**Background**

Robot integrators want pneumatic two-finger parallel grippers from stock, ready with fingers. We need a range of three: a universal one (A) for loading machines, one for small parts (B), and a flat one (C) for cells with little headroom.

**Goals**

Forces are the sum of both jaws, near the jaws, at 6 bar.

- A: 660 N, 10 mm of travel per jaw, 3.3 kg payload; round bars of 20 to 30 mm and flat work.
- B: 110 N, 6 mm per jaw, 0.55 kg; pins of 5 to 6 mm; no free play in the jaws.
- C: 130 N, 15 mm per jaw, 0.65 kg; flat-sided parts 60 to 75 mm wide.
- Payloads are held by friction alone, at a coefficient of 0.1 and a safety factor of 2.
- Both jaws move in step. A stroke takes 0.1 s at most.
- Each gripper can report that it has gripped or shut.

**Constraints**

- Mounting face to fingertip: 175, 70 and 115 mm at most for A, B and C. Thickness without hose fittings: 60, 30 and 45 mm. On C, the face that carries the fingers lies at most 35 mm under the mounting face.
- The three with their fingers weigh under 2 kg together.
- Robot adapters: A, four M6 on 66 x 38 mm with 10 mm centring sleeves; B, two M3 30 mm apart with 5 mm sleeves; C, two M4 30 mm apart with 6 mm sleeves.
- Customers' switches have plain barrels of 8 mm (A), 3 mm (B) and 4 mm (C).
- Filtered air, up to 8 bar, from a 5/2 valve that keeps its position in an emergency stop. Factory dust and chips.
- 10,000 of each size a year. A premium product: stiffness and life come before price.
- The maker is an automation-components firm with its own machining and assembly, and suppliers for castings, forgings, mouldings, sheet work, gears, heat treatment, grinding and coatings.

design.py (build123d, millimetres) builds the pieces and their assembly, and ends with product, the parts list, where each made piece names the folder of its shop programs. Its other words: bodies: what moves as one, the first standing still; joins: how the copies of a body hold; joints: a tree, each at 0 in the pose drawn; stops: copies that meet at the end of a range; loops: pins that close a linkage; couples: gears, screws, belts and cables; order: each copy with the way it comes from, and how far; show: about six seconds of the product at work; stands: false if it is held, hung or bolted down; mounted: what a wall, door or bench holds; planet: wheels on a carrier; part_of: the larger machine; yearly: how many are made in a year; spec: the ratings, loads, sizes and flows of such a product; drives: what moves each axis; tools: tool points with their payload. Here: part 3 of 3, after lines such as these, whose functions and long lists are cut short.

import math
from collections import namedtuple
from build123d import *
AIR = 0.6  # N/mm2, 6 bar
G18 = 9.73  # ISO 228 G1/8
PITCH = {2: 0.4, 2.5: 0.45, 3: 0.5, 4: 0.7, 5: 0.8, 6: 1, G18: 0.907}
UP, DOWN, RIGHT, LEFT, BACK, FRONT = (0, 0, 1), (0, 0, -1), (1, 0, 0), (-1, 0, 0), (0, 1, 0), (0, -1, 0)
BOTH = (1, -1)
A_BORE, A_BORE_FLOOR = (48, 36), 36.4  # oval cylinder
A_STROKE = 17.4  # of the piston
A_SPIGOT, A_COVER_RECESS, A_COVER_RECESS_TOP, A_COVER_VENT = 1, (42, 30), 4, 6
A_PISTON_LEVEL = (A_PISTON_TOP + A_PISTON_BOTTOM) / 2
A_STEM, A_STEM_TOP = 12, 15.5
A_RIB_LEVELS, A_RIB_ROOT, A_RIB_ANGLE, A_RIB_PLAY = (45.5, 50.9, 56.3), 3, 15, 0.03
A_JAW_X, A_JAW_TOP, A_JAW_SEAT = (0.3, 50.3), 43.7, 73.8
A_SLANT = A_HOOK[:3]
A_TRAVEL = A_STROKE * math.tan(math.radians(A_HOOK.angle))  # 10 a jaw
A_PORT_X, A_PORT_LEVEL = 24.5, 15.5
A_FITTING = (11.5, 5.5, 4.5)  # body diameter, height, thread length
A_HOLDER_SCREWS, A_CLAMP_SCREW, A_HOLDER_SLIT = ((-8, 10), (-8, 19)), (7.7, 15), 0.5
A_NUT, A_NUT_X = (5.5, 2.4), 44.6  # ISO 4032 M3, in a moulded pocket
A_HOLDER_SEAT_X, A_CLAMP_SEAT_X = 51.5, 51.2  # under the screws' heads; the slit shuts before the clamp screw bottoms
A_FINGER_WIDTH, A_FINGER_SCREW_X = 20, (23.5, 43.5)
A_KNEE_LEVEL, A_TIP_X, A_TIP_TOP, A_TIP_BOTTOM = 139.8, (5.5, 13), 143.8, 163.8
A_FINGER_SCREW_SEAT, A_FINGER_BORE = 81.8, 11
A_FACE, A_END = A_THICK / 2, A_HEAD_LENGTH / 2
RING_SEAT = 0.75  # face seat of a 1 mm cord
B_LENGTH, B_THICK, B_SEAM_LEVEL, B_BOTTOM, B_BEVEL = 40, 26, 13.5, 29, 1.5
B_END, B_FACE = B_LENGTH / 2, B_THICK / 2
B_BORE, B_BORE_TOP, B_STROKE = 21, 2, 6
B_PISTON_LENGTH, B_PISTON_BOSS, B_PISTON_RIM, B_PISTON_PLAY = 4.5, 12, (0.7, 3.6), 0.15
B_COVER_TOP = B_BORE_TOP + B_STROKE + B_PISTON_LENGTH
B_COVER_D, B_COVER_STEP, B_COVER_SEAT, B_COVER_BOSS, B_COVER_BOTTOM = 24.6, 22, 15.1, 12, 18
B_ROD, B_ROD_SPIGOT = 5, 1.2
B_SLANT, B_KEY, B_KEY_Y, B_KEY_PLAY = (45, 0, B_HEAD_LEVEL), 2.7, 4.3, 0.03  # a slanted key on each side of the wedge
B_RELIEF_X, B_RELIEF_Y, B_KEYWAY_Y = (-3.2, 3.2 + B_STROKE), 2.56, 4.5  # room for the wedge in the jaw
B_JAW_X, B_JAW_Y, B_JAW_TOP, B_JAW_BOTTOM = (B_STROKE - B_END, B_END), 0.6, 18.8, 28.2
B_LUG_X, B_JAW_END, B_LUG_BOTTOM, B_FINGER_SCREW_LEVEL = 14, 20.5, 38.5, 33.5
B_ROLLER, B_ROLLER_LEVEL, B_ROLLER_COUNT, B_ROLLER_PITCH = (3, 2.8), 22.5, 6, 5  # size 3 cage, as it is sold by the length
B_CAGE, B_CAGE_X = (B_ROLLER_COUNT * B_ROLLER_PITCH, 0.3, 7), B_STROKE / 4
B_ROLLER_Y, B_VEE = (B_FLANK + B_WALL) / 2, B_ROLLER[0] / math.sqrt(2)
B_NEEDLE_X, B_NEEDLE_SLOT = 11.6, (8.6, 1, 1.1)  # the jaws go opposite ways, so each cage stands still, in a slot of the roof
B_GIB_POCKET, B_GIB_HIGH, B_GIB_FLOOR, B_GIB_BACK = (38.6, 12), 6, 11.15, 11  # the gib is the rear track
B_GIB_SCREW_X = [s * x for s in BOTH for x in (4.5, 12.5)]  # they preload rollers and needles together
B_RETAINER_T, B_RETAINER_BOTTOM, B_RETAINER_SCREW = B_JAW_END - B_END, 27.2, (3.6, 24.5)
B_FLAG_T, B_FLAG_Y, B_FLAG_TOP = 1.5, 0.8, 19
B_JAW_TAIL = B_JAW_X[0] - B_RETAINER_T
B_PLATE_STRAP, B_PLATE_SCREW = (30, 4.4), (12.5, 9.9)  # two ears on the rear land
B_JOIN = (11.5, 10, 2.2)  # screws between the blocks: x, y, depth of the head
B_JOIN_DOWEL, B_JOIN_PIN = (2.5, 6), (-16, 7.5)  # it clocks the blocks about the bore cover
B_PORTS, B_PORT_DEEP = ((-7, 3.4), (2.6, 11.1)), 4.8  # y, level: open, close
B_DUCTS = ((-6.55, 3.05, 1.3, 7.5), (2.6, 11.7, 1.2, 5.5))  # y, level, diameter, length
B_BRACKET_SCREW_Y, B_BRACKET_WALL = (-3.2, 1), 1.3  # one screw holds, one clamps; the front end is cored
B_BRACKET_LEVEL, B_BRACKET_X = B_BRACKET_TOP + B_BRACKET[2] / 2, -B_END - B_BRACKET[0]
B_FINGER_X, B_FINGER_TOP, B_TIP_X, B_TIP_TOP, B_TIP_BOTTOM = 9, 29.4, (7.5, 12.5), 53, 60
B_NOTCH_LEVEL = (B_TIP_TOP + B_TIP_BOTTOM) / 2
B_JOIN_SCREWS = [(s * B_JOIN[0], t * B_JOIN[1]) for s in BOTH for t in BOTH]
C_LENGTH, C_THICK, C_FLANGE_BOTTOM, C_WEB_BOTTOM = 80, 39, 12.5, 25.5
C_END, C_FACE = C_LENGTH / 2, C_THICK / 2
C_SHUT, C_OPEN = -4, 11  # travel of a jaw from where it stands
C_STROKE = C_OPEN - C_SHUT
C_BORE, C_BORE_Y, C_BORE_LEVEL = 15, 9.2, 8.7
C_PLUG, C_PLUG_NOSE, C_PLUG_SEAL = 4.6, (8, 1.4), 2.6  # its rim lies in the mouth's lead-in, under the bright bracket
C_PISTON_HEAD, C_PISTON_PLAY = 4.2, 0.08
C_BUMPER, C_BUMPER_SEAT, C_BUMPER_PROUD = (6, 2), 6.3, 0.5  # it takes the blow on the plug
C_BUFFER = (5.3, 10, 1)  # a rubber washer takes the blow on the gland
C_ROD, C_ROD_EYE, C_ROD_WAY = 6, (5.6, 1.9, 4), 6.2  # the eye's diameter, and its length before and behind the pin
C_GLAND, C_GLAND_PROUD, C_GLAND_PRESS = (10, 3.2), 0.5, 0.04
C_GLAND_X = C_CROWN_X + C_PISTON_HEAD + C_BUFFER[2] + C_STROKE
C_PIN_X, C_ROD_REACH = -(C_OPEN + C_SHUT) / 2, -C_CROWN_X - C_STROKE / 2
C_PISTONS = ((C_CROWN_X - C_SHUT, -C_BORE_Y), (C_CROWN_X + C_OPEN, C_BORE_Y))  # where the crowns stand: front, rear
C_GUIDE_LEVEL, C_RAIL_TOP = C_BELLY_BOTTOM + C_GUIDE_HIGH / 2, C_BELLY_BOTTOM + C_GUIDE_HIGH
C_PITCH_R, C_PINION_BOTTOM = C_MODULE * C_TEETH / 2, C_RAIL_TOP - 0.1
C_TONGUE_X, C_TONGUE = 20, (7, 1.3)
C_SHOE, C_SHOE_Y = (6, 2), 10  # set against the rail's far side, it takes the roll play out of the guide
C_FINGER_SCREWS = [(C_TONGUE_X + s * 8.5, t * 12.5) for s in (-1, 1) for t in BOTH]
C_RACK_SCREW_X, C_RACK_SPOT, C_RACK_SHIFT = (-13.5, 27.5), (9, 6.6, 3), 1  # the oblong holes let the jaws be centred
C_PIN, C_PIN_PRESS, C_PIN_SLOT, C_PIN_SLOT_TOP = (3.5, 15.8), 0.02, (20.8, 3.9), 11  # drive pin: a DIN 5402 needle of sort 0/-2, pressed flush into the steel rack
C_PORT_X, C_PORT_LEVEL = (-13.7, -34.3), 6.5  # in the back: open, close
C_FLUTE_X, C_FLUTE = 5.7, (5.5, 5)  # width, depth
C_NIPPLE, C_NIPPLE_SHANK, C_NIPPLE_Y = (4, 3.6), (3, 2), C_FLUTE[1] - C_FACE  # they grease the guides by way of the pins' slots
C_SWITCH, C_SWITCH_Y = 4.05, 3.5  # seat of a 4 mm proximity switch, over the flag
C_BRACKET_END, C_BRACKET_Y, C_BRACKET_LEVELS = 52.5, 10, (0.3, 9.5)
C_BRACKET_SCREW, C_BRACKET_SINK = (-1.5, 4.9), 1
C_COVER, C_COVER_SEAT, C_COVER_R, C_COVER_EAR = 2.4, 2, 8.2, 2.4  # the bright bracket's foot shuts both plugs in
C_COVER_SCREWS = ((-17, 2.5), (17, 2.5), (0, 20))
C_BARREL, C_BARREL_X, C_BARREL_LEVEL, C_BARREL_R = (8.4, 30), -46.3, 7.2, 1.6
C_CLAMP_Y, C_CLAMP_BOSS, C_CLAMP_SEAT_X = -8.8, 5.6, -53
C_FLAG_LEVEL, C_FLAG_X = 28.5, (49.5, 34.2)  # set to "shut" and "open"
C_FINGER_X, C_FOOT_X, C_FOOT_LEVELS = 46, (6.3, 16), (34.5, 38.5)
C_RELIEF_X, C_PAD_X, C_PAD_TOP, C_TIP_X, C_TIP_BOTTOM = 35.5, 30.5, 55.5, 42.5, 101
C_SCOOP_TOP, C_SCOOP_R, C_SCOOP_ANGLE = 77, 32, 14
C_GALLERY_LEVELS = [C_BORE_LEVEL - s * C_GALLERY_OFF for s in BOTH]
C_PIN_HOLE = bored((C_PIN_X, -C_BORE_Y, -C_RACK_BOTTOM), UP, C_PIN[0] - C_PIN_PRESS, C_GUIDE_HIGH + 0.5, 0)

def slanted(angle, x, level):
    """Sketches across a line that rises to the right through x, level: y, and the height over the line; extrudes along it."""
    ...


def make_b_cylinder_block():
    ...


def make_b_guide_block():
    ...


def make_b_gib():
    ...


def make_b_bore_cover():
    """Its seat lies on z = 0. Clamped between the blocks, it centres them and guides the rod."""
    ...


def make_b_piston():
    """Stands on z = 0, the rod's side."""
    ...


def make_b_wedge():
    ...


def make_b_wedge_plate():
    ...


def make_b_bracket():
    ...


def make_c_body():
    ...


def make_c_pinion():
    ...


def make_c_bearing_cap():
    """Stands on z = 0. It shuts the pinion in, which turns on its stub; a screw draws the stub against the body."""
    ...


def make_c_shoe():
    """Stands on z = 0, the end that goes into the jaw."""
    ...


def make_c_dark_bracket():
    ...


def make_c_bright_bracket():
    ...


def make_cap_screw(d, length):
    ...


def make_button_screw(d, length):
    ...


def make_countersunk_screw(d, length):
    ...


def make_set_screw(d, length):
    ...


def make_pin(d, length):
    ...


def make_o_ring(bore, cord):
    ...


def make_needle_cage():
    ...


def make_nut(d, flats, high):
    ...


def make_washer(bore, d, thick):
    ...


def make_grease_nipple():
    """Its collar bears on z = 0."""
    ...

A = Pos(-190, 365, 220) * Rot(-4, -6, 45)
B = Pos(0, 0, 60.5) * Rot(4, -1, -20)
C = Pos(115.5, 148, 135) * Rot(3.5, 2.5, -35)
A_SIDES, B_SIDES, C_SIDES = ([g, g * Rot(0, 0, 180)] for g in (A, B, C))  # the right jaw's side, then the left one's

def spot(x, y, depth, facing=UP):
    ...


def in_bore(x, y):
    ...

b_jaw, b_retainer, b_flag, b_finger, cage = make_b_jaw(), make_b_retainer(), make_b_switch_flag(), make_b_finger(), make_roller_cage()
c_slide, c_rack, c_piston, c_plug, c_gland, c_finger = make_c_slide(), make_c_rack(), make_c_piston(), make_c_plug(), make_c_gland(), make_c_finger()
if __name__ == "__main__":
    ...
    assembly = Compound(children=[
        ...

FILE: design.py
        *[s * spot(A_CLAMP_SEAT_X, *A_CLAMP_SCREW, RIGHT) * make_cap_screw(3, 10) for s in A_SIDES],  # A clamp screw
        *[s * spot(A_NUT_X, *A_CLAMP_SCREW, LEFT) * make_nut(3, *A_NUT) for s in A_SIDES],  # A clamp nut
        *[s * spot(x, 0, A_FINGER_SCREW_SEAT, DOWN) * make_cap_screw(6, 18) for s in A_SIDES for x in A_FINGER_SCREW_X],  # A finger screw

        B * make_b_cylinder_block(),  # B cylinder block-1
        B * make_b_guide_block(),  # B guide block-1
        B * spot(0, 0, B_COVER_SEAT) * make_b_bore_cover(),  # B bore cover-1
        B * spot(0, 0, B_COVER_TOP) * make_b_piston(),  # B piston-1
        B * make_b_wedge(),  # B wedge-1
        B * make_b_gib(),  # B gib-1
        B * make_b_wedge_plate(),  # B wedge plate-1
        B * make_b_bracket(),  # B bracket-1
        *[s * b_jaw for s in B_SIDES],  # B jaw

        *[s * Pos(x, 0, 0) * b_retainer for s in B_SIDES for x in (0, B_JAW_X[0] - B_JAW_END)],  # B retainer
        *[B * Pos(x, 0, 0) * b_flag for x in (0, B_JAW_TAIL - B_JAW_END - B_FLAG_T)],  # B switch flag
        *[s * b_finger for s in B_SIDES],  # B finger
        *[s * spot(B_CAGE_X, B_ROLLER_Y, B_ROLLER_LEVEL) * cage for s in B_SIDES],  # B roller cage
        *[s * spot(B_NEEDLE_X, 0, B_ROLLER_LEVEL) * make_needle_cage() for s in B_SIDES],  # B needle cage
        *[B * spot(x, B_GIB_BACK + 2, B_ROLLER_LEVEL, BACK) * make_set_screw(2, 2) for x in B_GIB_SCREW_X],  # B gib screw
        B * spot(*B_JOIN_PIN, B_SEAM_LEVEL + B_JOIN_DOWEL[1] / 2) * make_pin(*B_JOIN_DOWEL),  # B block dowel-1
        B * spot(0, 0, B_COVER_TOP - sum(B_PISTON_RIM) / 2) * make_o_ring(19, 1),  # B piston seal-1
        B * spot(0, 0, (B_COVER_TOP + B_COVER_BOTTOM) / 2) * make_o_ring(B_ROD, 1),  # B rod seal-1
        B * spot(0, 0, B_SEAM_LEVEL + RING_SEAT / 2) * make_o_ring(22.5, 1),  # B cover seal-1
        B * spot(0, 0, B_COVER_TOP - B_PISTON_LENGTH) * make_countersunk_screw(2.5, 8),  # B piston screw-1
        *[B * spot(x, y, B_JOIN[2]) * make_cap_screw(2, 14) for x, y in B_JOIN_SCREWS],  # B block screw
        *[B * spot(x + s * B_FLAG_T, *B_RETAINER_SCREW, (s, 0, 0)) * make_cap_screw(2, 5) for s, x in zip(BOTH, (B_JAW_END, B_JAW_TAIL))],  # B flag screw
        *[B_SIDES[1] * spot(x, *B_RETAINER_SCREW, (s, 0, 0)) * make_cap_screw(2, 3) for s, x in zip(BOTH, (B_JAW_END, B_JAW_TAIL))],  # B retainer screw
        *[B * spot(s * B_PLATE_SCREW[0], B_PLATE_SCREW[1], B_BOTTOM, DOWN) * make_cap_screw(2, 3) for s in BOTH],  # B plate screw
        B * spot(B_BRACKET_X, B_BRACKET_SCREW_Y[0], B_BRACKET_LEVEL, LEFT) * make_cap_screw(2, 10),  # B bracket screw-1
        B * spot(B_BRACKET_X, B_BRACKET_SCREW_Y[1], B_BRACKET_LEVEL, LEFT) * make_cap_screw(2, 10),  # B clamp screw-1
        *[s * spot(B_JAW_END, 0, B_FINGER_SCREW_LEVEL, RIGHT) * make_cap_screw(3, 10) for s in B_SIDES],  # B finger screw

        C * make_c_body(),  # C body-1
        C * spot(0, 0, C_PINION_BOTTOM) * make_c_pinion(),  # C pinion-1
        C * spot(0, 0, C_WEB_BOTTOM) * make_c_bearing_cap(),  # C bearing cap-1
        *[s * c_slide for s in C_SIDES],  # C slide
        *[s * c_rack for s in C_SIDES],  # C rack
        *[in_bore(x, y) * c_piston for x, y in C_PISTONS],  # C piston
        *[in_bore(-C_END, y) * c_plug for _, y in C_PISTONS],  # C bore plug
        *[in_bore(C_GLAND_X, y) * c_gland for _, y in C_PISTONS],  # C gland
        *[s * spot(C_TONGUE_X, C_SHOE_Y, C_WEB_BOTTOM + C_SHOE[1]) * make_c_shoe() for s in C_SIDES],  # C shoe
        *[s * c_finger for s in C_SIDES],  # C finger
        C * make_c_dark_bracket(),  # C dark bracket-1
        C * make_c_bright_bracket(),  # C bright bracket-1
        *[s * Pos(C_PIN_HOLE.at) * make_pin(*C_PIN) for s in C_SIDES],  # C drive pin
        *[in_bore(x + C_PISTON_HEAD / 2, y) * make_o_ring(12, 1.5) for x, y in C_PISTONS],  # C piston seal
        *[in_bore(x - C_BUMPER_PROUD, y) * make_pin(*C_BUMPER) for x, y in C_PISTONS],  # C bumper
        *[in_bore(x + C_PISTON_HEAD, y) * make_washer(*C_BUFFER) for x, y in C_PISTONS],  # C buffer
        *[in_bore(C_GLAND_X + C_GLAND[1] / 2, y) * make_o_ring(C_ROD, 1) for _, y in C_PISTONS],  # C rod seal
        *[in_bore(C_PLUG_SEAL - C_END, y) * make_o_ring(13, 1.5) for _, y in C_PISTONS],  # C plug seal
        *[C * spot(0.2 - C_END, 0, level, LEFT) * make_set_screw(4, 4) for level in C_GALLERY_LEVELS],  # C gallery plug
        *[C * spot(s * C_FLUTE_X, C_NIPPLE_Y, C_BORE_LEVEL, FRONT) * make_grease_nipple() for s in BOTH],  # C grease nipple
        C * spot(0, 0, C_WEB_BOTTOM, DOWN) * make_countersunk_screw(3, 14),  # C cap screw-1
        *[s * spot(C_TONGUE_X, C_SHOE_Y, C_WEB_BOTTOM + C_SHOE[1] + 4, DOWN) * make_set_screw(4, 4) for s in C_SIDES],  # C shoe screw
        *[s * spot(x, C_RACK_SPOT[2] - C_FACE, C_GUIDE_LEVEL, FRONT) * make_cap_screw(3, 6) for s in C_SIDES for x in C_RACK_SCREW_X],  # C rack screw
        C * spot(C_BRACKET_END - C_BRACKET_SINK, *C_BRACKET_SCREW, RIGHT) * make_button_screw(3, 16),  # C bracket screw-1
        *[C * spot(-C_END - C_COVER_SEAT, *at, LEFT) * make_cap_screw(2.5, 6) for at in C_COVER_SCREWS],  # C foot screw
        C * spot(C_CLAMP_SEAT_X, C_CLAMP_Y, C_BARREL_LEVEL, LEFT) * make_cap_screw(3, 12),  # C clamp screw-1
        C_SIDES[0] * spot(C_FLAG_X[0], C_SWITCH_Y, C_FLAG_LEVEL, RIGHT) * make_cap_screw(2.5, 25),  # C flag screw-1
        C_SIDES[1] * spot(C_FLAG_X[1], C_SWITCH_Y, C_FLAG_LEVEL, RIGHT) * make_cap_screw(2.5, 16),  # C short flag screw-1
        *[s * spot(*at, C_FOOT_LEVELS[0], DOWN) * make_cap_screw(4, 8) for s in C_SIDES for at in C_FINGER_SCREWS[:2]],  # C inner screw
        *[s * spot(*at, C_FOOT_LEVELS[1], DOWN) * make_cap_screw(4, 12) for s in C_SIDES for at in C_FINGER_SCREWS[2:]],  # C outer screw
    ])


# ---------------------------------------------------------------- product
def point(gripper, x, y, depth):
    return list((gripper * Pos(x, y, -depth)).position)


def way(gripper, direction):
    return list((gripper * Pos(*direction)).position - gripper.position)


def copies(name, count, side=0):
    return [f"{name}-{side * count + k + 1}" for k in range(count)]


def one_each(side, *names):
    return [f"{name}-{side + 1}" for name in names]


def put(what, gripper=None, origin=None, travel=40, **more):
    step = {"put": [what] if isinstance(what, str) else what, **more}
    return {**step, "from": way(gripper, origin), "travel": travel} if origin else step


def group(name, *steps):
    return {"group": name, "steps": list(steps)}


def both_sides(sides, steps):
    return [step for k, s in enumerate(sides) for step in steps(k, k + 1, s)]


def slide_joint(name, gripper, at, direction, low, high):
    return {"name": name, "type": "slide", "on": "housings", "moves": name, "at": point(gripper, *at), "axis": way(gripper, direction), "range": [low, high]}


def hooked(piston, jaw, gripper, slant, y=0):
    return {"type": "slot", "between": [jaw, piston], "at": point(gripper, slant[1], y, slant[2]), "axis": way(gripper, BACK),
            "along": way(gripper, tuple(slanted(*slant).z_dir))}


def air(gripper, port, chamber, bore):
    return {"of": "air", "bar": 10 * AIR, "in": point(gripper, *port), "out": point(gripper, *chamber), "bore": bore}


def made(folder, material, finish):
    return {"folder": folder, "material": material, "finish": finish}


def bought(name, finish=None):
    return {"bought": name, "finish": finish} if finish else {"bought": name}


def dowel(d, length):
    return {"bought": f"hardened dowel pin {d} m6 x {length}, steel", "material": "hardened steel, 60 HRC", "finish": "ground steel",
            "grams": round(0.00617 * d * d * length, 2)}


ALLOY, CASE_STEEL, ACETAL, NYLON = "aluminium 7075-T6", "case-hardening steel 16MnCr5", "acetal (POM)", "PA6-GF30"
A_BRONZE, B_BRONZE, C_BRONZE = "#a2977a anodised aluminium", "#bfb08c anodised aluminium", "#b29a70 anodised aluminium"
BLACK, BRIGHT, PHOSPHATED = "blackened steel", "stainless steel", "#6c6466 phosphated steel"
HANDS = ("right", "left")
C_FLAGS = ("C flag screw-1", "C short flag screw-1")
A_AREA = (A_BORE[0] - A_BORE[1]) * A_BORE[1] + math.pi * (A_BORE[1] ** 2 - A_STEM ** 2) / 4  # closing side: 800 N
B_AREA = math.pi * (B_BORE ** 2 - B_ROD ** 2) / 4  # closing side: 196 N
C_AREA = math.pi * (2 * C_BORE ** 2 - C_ROD ** 2) / 4  # one crown and one rod side: 195 N
A_GRIP, B_GRIP, C_GRIP = 660, 110, 130
TIPS = [("A finger-1", A, (A_TIP_X[0], 0, (A_TIP_TOP + A_TIP_BOTTOM) / 2), A_GRIP, 3.3),
        ("B finger-1", B, (B_TIP_X[0], 0, B_NOTCH_LEVEL), B_GRIP, 0.55),
        ("C finger-1", C, (C_PAD_X, 0, C_SCOOP_TOP), C_GRIP, 0.65)]

product = {
    "name": "Three pneumatic two-finger parallel grippers",
    "yearly": 10000,
    "pieces": {
        "A housing": made("a_housing", ALLOY, A_BRONZE),
        "A cover": made("a_cover", ALLOY, A_BRONZE),
        "A piston": made("a_piston", ALLOY, "aluminium"),
        "A wedge": made("a_wedge", CASE_STEEL, "ground steel"),
        "A wedge plate": made("a_wedge_plate", "aluminium 5052-H32", "#2c4f8c anodised aluminium"),
        "A jaw": made("a_jaw", CASE_STEEL, BLACK),
        "A wiper": made("a_wiper", "steel DC01", "#6a6a70 phosphated steel"),
        "A switch cam": made("a_cam", "free-cutting steel 11SMnPb30", BLACK),
        "A sensor holder": made("a_sensor_holder", NYLON, "#353535 plastic"),
        "A finger": made("a_finger", ALLOY, "#eef2f6 anodised aluminium"),
        "A centring sleeve": made("a_sleeve", "stainless steel 303", BRIGHT),
        "A piston seal": {"bought": "quad ring 37.77 x 2.62, NBR 70", "material": "rubber NBR", "finish": "black rubber", "grams": 0.9},
        "A cover seal": {"bought": "O-ring 45 x 1.5, NBR 70", "material": "rubber NBR", "finish": "black rubber", "grams": 0.3},
        "A stem seal": bought("ORING 12x1.5"),
        "A hub seal": bought("ORING 7.5x1"),
        "A duct seal": bought("ORING 3.5x1"),
        "A magnet": bought("MAGNET 4x3"),
        "A piston screw": bought("ISO7380 M6x12", BLACK),
        "A cover screw": bought("ISO7380 M4x10", BRIGHT),
        "A port plug": bought("ISO4026 M5x3", BRIGHT),
        "A purge plug": bought("ISO4026 M5x5", BRIGHT),
        "A air fitting": {"bought": "push-in pneumatic fitting R1/8 with thread sealant, 4 mm tube, short round body with inner hexagon, 10 bar",
                          "material": "brass", "finish": "nickel", "grams": 6.5,
                          "threads": [{"male": True, "d": G18, "pitch": PITCH[G18], "from": [0, 0, 0], "to": [0, 0, -A_FITTING[2]]}]},
        "A cam screw": bought("ISO7380 M3x6", BLACK),
        "A plate screw": bought("ISO10642 M2.5x8", BRIGHT),
        "A holder screw": bought("ISO4762 M3x16", BRIGHT),
        "A clamp screw": bought("ISO4762 M3x10", BRIGHT),
        "A clamp nut": bought("ISO4032 M3", BRIGHT),
        "A finger screw": bought("ISO4762 M6x18", BLACK),

        "B cylinder block": made("b_cylinder_block", ALLOY, B_BRONZE),
        "B guide block": made("b_guide_block", CASE_STEEL, PHOSPHATED),
        "B bore cover": made("b_bore_cover", "brass C360", "brass"),
        "B piston": made("b_piston", ALLOY, "aluminium"),
        "B wedge": made("b_wedge", CASE_STEEL, "ground steel"),
        "B gib": made("b_gib", "bearing steel 100Cr6", "ground steel"),
        "B wedge plate": made("b_wedge_plate", "stainless spring steel 301", BRIGHT),
        "B bracket": made("b_bracket", NYLON, "#6c6466 plastic"),
        "B jaw": made("b_jaw", CASE_STEEL, "#7a7371 phosphated steel"),
        "B retainer": made("b_retainer", "spring steel", BLACK),
        "B switch flag": made("b_switch_flag", "stainless steel 430", BRIGHT),
        "B finger": made("b_finger", "alloy steel 42CrMo4", PHOSPHATED),
        "B roller cage": {"bought": "crossed roller cage for linear guideways, size 3, pitch 5, cut to 6 rollers", "material": "hardened steel, 60 HRC",
                          "finish": "ground steel", "grams": 1.3},
        "B needle cage": {"bought": "flat needle roller cage for linear guideways, needles 2 x 6.8, cut to 2 needles", "material": "hardened steel, 60 HRC",
                          "finish": "ground steel", "grams": 0.4},
        "B gib screw": bought("ISO4026 M2x2", BLACK),
        "B block dowel": dowel(*B_JOIN_DOWEL),
        "B piston seal": bought("ORING 19x1"),
        "B rod seal": bought("ORING 5x1"),
        "B cover seal": bought("ORING 22.5x1"),
        "B piston screw": bought("ISO10642 M2.5x8", BLACK),
        "B block screw": bought("ISO4762 M2x14", BLACK),
        "B flag screw": bought("ISO4762 M2x5", BLACK),
        "B retainer screw": bought("ISO4762 M2x3", BLACK),
        "B plate screw": bought("ISO4762 M2x3", BLACK),
        "B bracket screw": bought("ISO4762 M2x10", BLACK),
        "B clamp screw": bought("ISO4762 M2x10", BLACK),
        "B finger screw": bought("ISO4762 M3x10", BRIGHT),

        "C body": made("c_body", ALLOY, C_BRONZE),
        "C pinion": made("c_pinion", "alloy steel 42CrMo4", "steel"),
        "C bearing cap": made("c_bearing_cap", "brass C360", "brass"),
        "C slide": made("c_slide", ALLOY, C_BRONZE),
        "C rack": made("c_rack", "alloy steel 42CrMo4", "ground steel"),
        "C piston": made("c_piston", "stainless steel 303", BRIGHT),
        "C bore plug": made("c_plug", ALLOY, "aluminium"),
        "C finger": made("c_finger", ALLOY, "#6b6862 anodised aluminium"),
        "C gland": made("c_gland", "brass C360", "brass"),
        "C dark bracket": made("c_dark_bracket", NYLON, "#544a50 plastic"),
        "C bright bracket": made("c_bright_bracket", "aluminium A380", "nickel"),
        "C shoe": made("c_shoe", ACETAL, "#353535 plastic"),
        "C drive pin": {**dowel(*C_PIN), "bought": "needle roller DIN 5402, 3.5 x 15.8, G2, sort 0/-2"},
        "C piston seal": bought("ORING 12x1.5"),
        "C bumper": {"bought": "bumper disc 6 x 2, NBR 90", "material": "rubber NBR", "finish": "black rubber", "grams": 0.07},
        "C plug seal": bought("ORING 13x1.5"),
        "C buffer": {"bought": "rubber washer 5.3 x 10 x 1, NBR 90", "material": "rubber NBR", "finish": "black rubber", "grams": 0.07},
        "C rod seal": bought("ORING 6x1"),
        "C gallery plug": bought("ISO4026 M4x4", BRIGHT),
        "C grease nipple": {"bought": "miniature drive-in grease nipple, ball type, 3 mm shank", "material": "brass", "finish": "nickel", "grams": 0.4},
        "C cap screw": bought("ISO10642 M3x14", BLACK),
        "C shoe screw": bought("ISO4026 M4x4", BLACK),
        "C rack screw": bought("ISO4762 M3x6", BLACK),
        "C foot screw": bought("ISO4762 M2.5x6", BRIGHT),
        "C clamp screw": bought("ISO4762 M3x12", BRIGHT),
        "C bracket screw": bought("ISO7380 M3x16", BRIGHT),
        "C flag screw": bought("ISO4762 M2.5x25", BLACK),
        "C short flag screw": bought("ISO4762 M2.5x16", BLACK),
        "C inner screw": bought("ISO4762 M4x8", BLACK),
        "C outer screw": bought("ISO4762 M4x12", BLACK)},
    "bodies": {
        "housings": ["A housing-1", "B guide block-1", "C body-1"],
        "A piston": one_each(0, "A piston", "A wedge", "A piston seal", "A hub seal", "A piston screw") + copies("A magnet", 2),
        **{f"A {hand} jaw": one_each(k, "A jaw", "A wiper", "A switch cam", "A cam screw", "A finger")
           + copies("A centring sleeve", 2, k) + copies("A finger screw", 2, k) for k, hand in enumerate(HANDS)},
        "B piston": one_each(0, "B piston", "B wedge", "B piston seal", "B piston screw"),
        **{f"B {hand} jaw": one_each(k, "B jaw", "B finger", "B finger screw") + copies("B retainer", 2, k)
           + (copies("B switch flag", 2) + copies("B flag screw", 2), copies("B retainer screw", 2))[k] for k, hand in enumerate(HANDS)},
        **{f"B {hand} rollers": one_each(k, "B roller cage") for k, hand in enumerate(HANDS)},
        **{f"C {hand} jaw": one_each(k, "C slide", "C rack", "C drive pin", "C shoe", "C shoe screw", "C finger") + [C_FLAGS[k]]
           + [c for name in ("C rack screw", "C inner screw", "C outer screw") for c in copies(name, 2, k)]
           for k, hand in enumerate(HANDS)},
        **{f"C {hand} piston": one_each(k, "C piston", "C piston seal", "C bumper", "C buffer") for k, hand in enumerate(HANDS)},
        "C pinion": ["C pinion-1"]},
    "joins": [
        *[[magnet, "A piston-1", "glue"] for magnet in copies("A magnet", 2)],
        *[[*one_each(k, "C bumper", "C piston"), "glue"] for k in (0, 1)],
        # From here on, glue is medium anaerobic threadlocker: it seals and locks, and a key undoes it
        *[[plug, host, "glue"] for name, count, host in (("A port plug", 2, "A cover-1"), ("A purge plug", 2, "A housing-1"),
                                                         ("A air fitting", 2, "A housing-1"), ("B gib screw", 4, "B guide block-1"),
                                                         ("B plate screw", 2, "B guide block-1"), ("C gallery plug", 2, "C body-1"))
          for plug in copies(name, count)],
        ["A piston screw-1", "A wedge-1", "glue"],
        ["B piston screw-1", "B wedge-1", "glue"],
        ["B piston-1", "B wedge-1", "glue"],  # shuts the way along the screw from one chamber to the other
        *[[name, f"B jaw-{k + 1}", "glue"] for k, kind in enumerate(("B flag screw", "B retainer screw")) for name in copies(kind, 2)],
        *[[name, "B cylinder block-1", "glue"] for name in ("B bracket screw-1", "B clamp screw-1")],
        *[[name, f"C rack-{k + 1}", "glue"] for k in (0, 1) for name in copies("C rack screw", 2, k)],
        *[[name, "C body-1", "glue"] for name in ("C bracket screw-1", "C cap screw-1", *copies("C foot screw", 3))],
        *[[name, f"C slide-{k + 1}", "glue"] for k in (0, 1) for name in (f"C shoe screw-{k + 1}", C_FLAGS[k])],  # keeps their settings
        ["B block dowel-1", "B guide block-1", "press"],
        *[[name, "C body-1", "press"] for kind in ("C gland", "C grease nipple") for name in copies(kind, 2)],
        *[[*one_each(k, "C drive pin", "C rack"), "press"] for k in (0, 1)]],
    "joints": [
        slide_joint("A piston", A, (0, 0, A_PISTON_LEVEL), DOWN, 0, A_STROKE),
        *[slide_joint(f"A {hand} jaw", s, (sum(A_JAW_X) / 2, 0, A_RIB_LEVELS[1]), RIGHT, 0, A_TRAVEL) for hand, s in zip(HANDS, A_SIDES)],
        slide_joint("B piston", B, (0, 0, B_COVER_TOP), DOWN, -B_STROKE, 0),
        *[slide_joint(f"B {hand} jaw", s, (sum(B_JAW_X) / 2, B_RELIEF_Y, B_ROLLER_LEVEL), RIGHT, -B_STROKE, 0) for hand, s in zip(HANDS, B_SIDES)],
        *[slide_joint(f"B {hand} rollers", s, (B_CAGE_X, B_ROLLER_Y, B_ROLLER_LEVEL), RIGHT, -B_STROKE / 2, 0) for hand, s in zip(HANDS, B_SIDES)],
        *[slide_joint(f"C {hand} jaw", s, (0, -C_BORE_Y, C_GUIDE_LEVEL), RIGHT, C_SHUT, C_OPEN) for hand, s in zip(HANDS, C_SIDES)],
        *[slide_joint(f"C {hand} piston", C, (*at, C_BORE_LEVEL), opens, C_SHUT, C_OPEN) for hand, at, opens in zip(HANDS, C_PISTONS, (RIGHT, LEFT))],
        {"name": "C pinion", "type": "hinge", "on": "housings", "moves": "C pinion", "at": point(C, 0, 0, C_GUIDE_LEVEL), "axis": way(C, UP),
         "range": [math.degrees(travel / C_PITCH_R) for travel in (C_SHUT, C_OPEN)]}],
    "loops": [
        *[hooked("A piston", f"A {hand} jaw", s, A_SLANT) for hand, s in zip(HANDS, A_SIDES)],
        *[hooked("B piston", f"B {hand} jaw", s, B_SLANT, (B_RELIEF_Y + B_KEY_Y) / 2) for hand, s in zip(HANDS, B_SIDES)],
        # The drive pin passes through the eye of the rod.
        *[{"between": [f"C {hand} piston", f"C {hand} jaw"], "at": point(s, C_PIN_X, -C_BORE_Y, C_BORE_LEVEL), "axis": way(s, UP)}
          for hand, s in zip(HANDS, C_SIDES)]],
    "couples": [
        {"follows": "C pinion", "drive": "C right jaw", "ratio": math.degrees(1 / C_PITCH_R), "between": ["C pinion-1", "C rack-1"]},
        {"follows": "C left jaw", "drive": "C pinion", "ratio": math.radians(C_PITCH_R), "between": ["C rack-2", "C pinion-1"]},
        # The rollers ride in their cage and roll between jaw and guide block, so the cage goes half as far as the jaw.
        *[{"follows": f"B {hand} rollers", "drive": f"B {hand} jaw", "ratio": 0.5, "friction": True, "planet": True,
           "between": one_each(k, "B roller cage", "B jaw")} for k, hand in enumerate(HANDS)]],
    "stops": [
        {"joint": "A piston", "at": 0, "between": ["A piston-1", "A cover-1"]},
        {"joint": "A piston", "at": A_STROKE, "between": ["A piston-1", "A housing-1"]},
        {"joint": "B piston", "at": 0, "between": ["B piston-1", "B bore cover-1"]},
        {"joint": "B piston", "at": -B_STROKE, "between": ["B piston-1", "B cylinder block-1"]},
        *[{"joint": f"C {hand} piston", "at": at, "between": one_each(k, *pair)} for k, hand in enumerate(HANDS)
          for at, pair in zip((C_SHUT, C_OPEN)[::BOTH[k]], (("C bumper", "C bore plug"), ("C buffer", "C gland")))]],
    "drives": [
        {"joint": joint, "by": by, "rated": round(AIR * area), "peak": round(0.8 * area), "speed": round(stroke / seconds)}
        for joint, by, area, stroke, seconds in (
            ("A piston", ["A housing-1", "A piston-1"], A_AREA, A_STROKE, 0.07),
            ("B piston", ["B cylinder block-1", "B piston-1"], B_AREA, B_STROKE, 0.04),
            ("C right piston", ["C body-1", "C piston-1"], C_AREA, C_STROKE, 0.05))],
    "tools": [{"on": finger, "at": point(gripper, *tip), "payload_kg": kg} for finger, gripper, tip, _, kg in TIPS],
    "order": [
        put("A housing-1"),
        put("A stem seal-1", A, DOWN),
        *both_sides(A_SIDES, lambda k, n, s: [
            group(f"A jaw {n}", put(f"A jaw-{n}"), put(f"A wiper-{n}", s, RIGHT), put(f"A switch cam-{n}", s, UP), put(f"A cam screw-{n}", s, UP)),
            put(f"@A jaw {n}", s, RIGHT, 55)]),
        # The hooks enter the slots with the jaws pushed outward, and draw them in.
        put("A wedge-1", A, DOWN, 70, aside={c: way(s, (20.2, 0, 0)) for k, s in enumerate(A_SIDES)
                                             for c in one_each(k, "A jaw", "A wiper", "A switch cam", "A cam screw")}),
        group("A piston", put("A piston-1"), put(copies("A magnet", 2), A, UP), put("A hub seal-1", A, DOWN), put("A piston seal-1", A, UP)),
        put("@A piston", A, UP),
        put("A piston screw-1", A, UP),
        put(copies("A duct seal", 2), A, UP),
        group("A cover", put("A cover-1"), put("A cover seal-1", A, DOWN), put(copies("A port plug", 2), A, UP)),
        put("@A cover", A, UP),
        put(copies("A cover screw", 4), A, UP),
        put(copies("A air fitting", 2), A, FRONT),
        put("A wedge plate-1", A, DOWN),
        put(copies("A plate screw", 2), A, DOWN),
        *both_sides(A_SIDES, lambda k, n, s: [
            put(f"A purge plug-{n}", s, FRONT),
            group(f"A holder {n}", put(f"A sensor holder-{n}"), put(f"A clamp nut-{n}", s, LEFT, 10), put(f"A clamp screw-{n}", s, RIGHT, 20)),
            put(f"@A holder {n}", s, UP),
            put(copies("A holder screw", 2, k), s, RIGHT, 20),
            put(copies("A centring sleeve", 2, k), s, DOWN),
            put(f"A finger-{n}", s, DOWN, 100),
            put(copies("A finger screw", 2, k), s, DOWN, 105)]),

        put("B guide block-1", B, UP),
        put("B block dowel-1", B, UP),
        put("B gib-1", path=[way(B, move) for move in ((0, -4, 0), (0, 0, -20))]),
        # The wedge is laid into the open keyway of one jaw, and the other jaw on top; they go in together, before the gib is set.
        group("B jaws", put("B jaw-1"), put(["B wedge-1", *copies("B needle cage", 2)], B, FRONT), put("B jaw-2", B, FRONT)),
        put("@B jaws", B, DOWN),
        *both_sides(B_SIDES, lambda k, n, s: [
            put(f"B roller cage-{n}", s, RIGHT),
            put(f"B retainer-{2 * n - 1}", s, RIGHT, 15),
            put(f"B retainer-{2 * n}", s, LEFT, 15)]),
        *[put(f"{name}-{n}", s, origin, 15) for name, s in (("B switch flag", B), ("B flag screw", B), ("B retainer screw", B_SIDES[1]))
          for n, origin in ((1, RIGHT), (2, LEFT))],
        put(copies("B gib screw", 4), B, BACK, 15),
        group("B bore cover", put("B bore cover-1"), put("B rod seal-1", B, UP)),
        put("@B bore cover", B, UP),
        put("B cover seal-1", B, UP),
        group("B piston", put("B piston-1"), put("B piston seal-1", B, UP)),
        put("@B piston", B, UP),
        put("B piston screw-1", B, UP),
        put("B cylinder block-1", B, UP),
        put(copies("B block screw", 4), B, UP),
        put("B wedge plate-1", B, DOWN),
        put(copies("B plate screw", 2), B, DOWN),
        put("B bracket-1", B, LEFT, 15),
        put(["B bracket screw-1", "B clamp screw-1"], B, LEFT, 15),
        *both_sides(B_SIDES, lambda k, n, s: [put(f"B finger-{n}", s, DOWN), put(f"B finger screw-{n}", s, RIGHT, 20)]),

        put("C body-1", C, UP),
        put(copies("C gallery plug", 2), C, LEFT, 20),
        put(copies("C grease nipple", 2), C, FRONT, 20),
        *both_sides(C_SIDES, lambda k, n, s: [
            group(f"C gland {n}", put(f"C gland-{n}"), put(f"C rod seal-{n}", C, LEFT)),
            put(f"@C gland {n}", C, LEFT),
            put(f"C rack-{n}", C, LEFT, 80),
            group(f"C piston {n}", put(f"C piston-{n}"), put(one_each(k, "C piston seal", "C bumper"), C, LEFT), put(f"C buffer-{n}", C, RIGHT)),
            put(f"@C piston {n}", C, LEFT, 55),
            put(f"C drive pin-{n}", s, DOWN, 25),  # the rod's eye is first lined up with a drift, through the rack's hole
            group(f"C plug {n}", put(f"C bore plug-{n}"), put(f"C plug seal-{n}", C, RIGHT)),
            put(f"@C plug {n}", C, LEFT, 20)]),
        put("C bright bracket-1", C, LEFT, 20),
        put([*copies("C foot screw", 3), "C clamp screw-1"], C, LEFT, 20),
        put("C pinion-1", C, DOWN),  # with both racks equally far from the middle
        put("C bearing cap-1", C, DOWN),
        put("C cap screw-1", C, DOWN),
        *both_sides(C_SIDES, lambda k, n, s: [
            group(f"C slide {n}", put(f"C slide-{n}"), put(f"C shoe screw-{n}", s, DOWN), put(f"C shoe-{n}", s, UP), put(C_FLAGS[k], s, RIGHT)),
            put(f"@C slide {n}", s, FRONT, 45),
            put(copies("C rack screw", 2, k), s, FRONT)]),
        put("C dark bracket-1", C, RIGHT, 20),
        put("C bracket screw-1", C, RIGHT, 20),
        *both_sides(C_SIDES, lambda k, n, s: [
            put(f"C finger-{n}", s, DOWN, 80),
            put(copies("C inner screw", 2, k), s, DOWN, 80),
            put(copies("C outer screw", 2, k), path=[way(s, move) for move in ((0, 0, -12.5), (-8, 0, 0), (0, 0, -70))])])],
    "show": [
        {"move": {"A piston": A_STROKE}, "seconds": 0.8},
        {"move": {"B piston": -B_STROKE}, "seconds": 0.7},
        {"move": {"C right piston": C_OPEN}, "seconds": 0.8},
        {"move": {"B piston": 0}, "seconds": 0.7},
        {"move": {"A piston": 0, "B piston": -B_STROKE, "C right piston": C_SHUT}, "seconds": 1},
        {"move": {"A piston": A_STROKE, "B piston": 0, "C right piston": C_OPEN}, "seconds": 1},
        {"move": {"A piston": 0, "C right piston": 0}, "seconds": 1}],
    "stands": False,
    "mounted": ["A housing-1", "B cylinder block-1", "C body-1"],
    "part_of": "industrial robot",
    "spec": {
        "grams": 930 + 200 + 250 + 390,
        "work": [  # grip force: the sum of both jaws
            {"drive": drive, "by": "fluid", "out": jaw, "travel": round(travel), "newtons": grip, "rated": round(AIR * area)}
            for drive, jaw, travel, grip, area in (
                ("A piston", "A right jaw", A_TRAVEL, A_GRIP, A_AREA),
                ("B piston", "B right jaw", B_STROKE, B_GRIP, B_AREA),
                ("C right piston", "C right jaw", C_STROKE, C_GRIP, C_AREA))],
        "loads": [
            *[{"in": housing, "bar": 8} for housing in ("A housing-1", "B cylinder block-1", "C body-1")],
            *[{"on": finger, "newtons": grip / 2, "way": way(gripper, RIGHT), "at": point(gripper, *tip)} for finger, gripper, tip, grip, _ in TIPS]],
        "flows": [  # from each port to its chamber: first the one that opens, then the one that closes
            air(A, (-A_PORT_X, -A_FACE - 4, A_PORT_LEVEL), (0, 0, A_COVER_RECESS_TOP + 2), 1.5),
            air(A, (A_PORT_X, -A_FACE - 4, A_PORT_LEVEL), (A_STEM, 0, A_BORE_FLOOR - 1.5), 1.5),
            *[air(B, (B_END - 1, *port), (B_END - B_PORT_DEEP - length, y, level), 0.6) for port, (y, level, _, length) in zip(B_PORTS, B_DUCTS)],
            *[air(C, (x, C_FACE - 1, C_PORT_LEVEL), (to, -C_BORE_Y - 5.8, C_BORE_LEVEL), 1) for x, to in zip(C_PORT_X, C_PORT_X[::-1])]]},
}
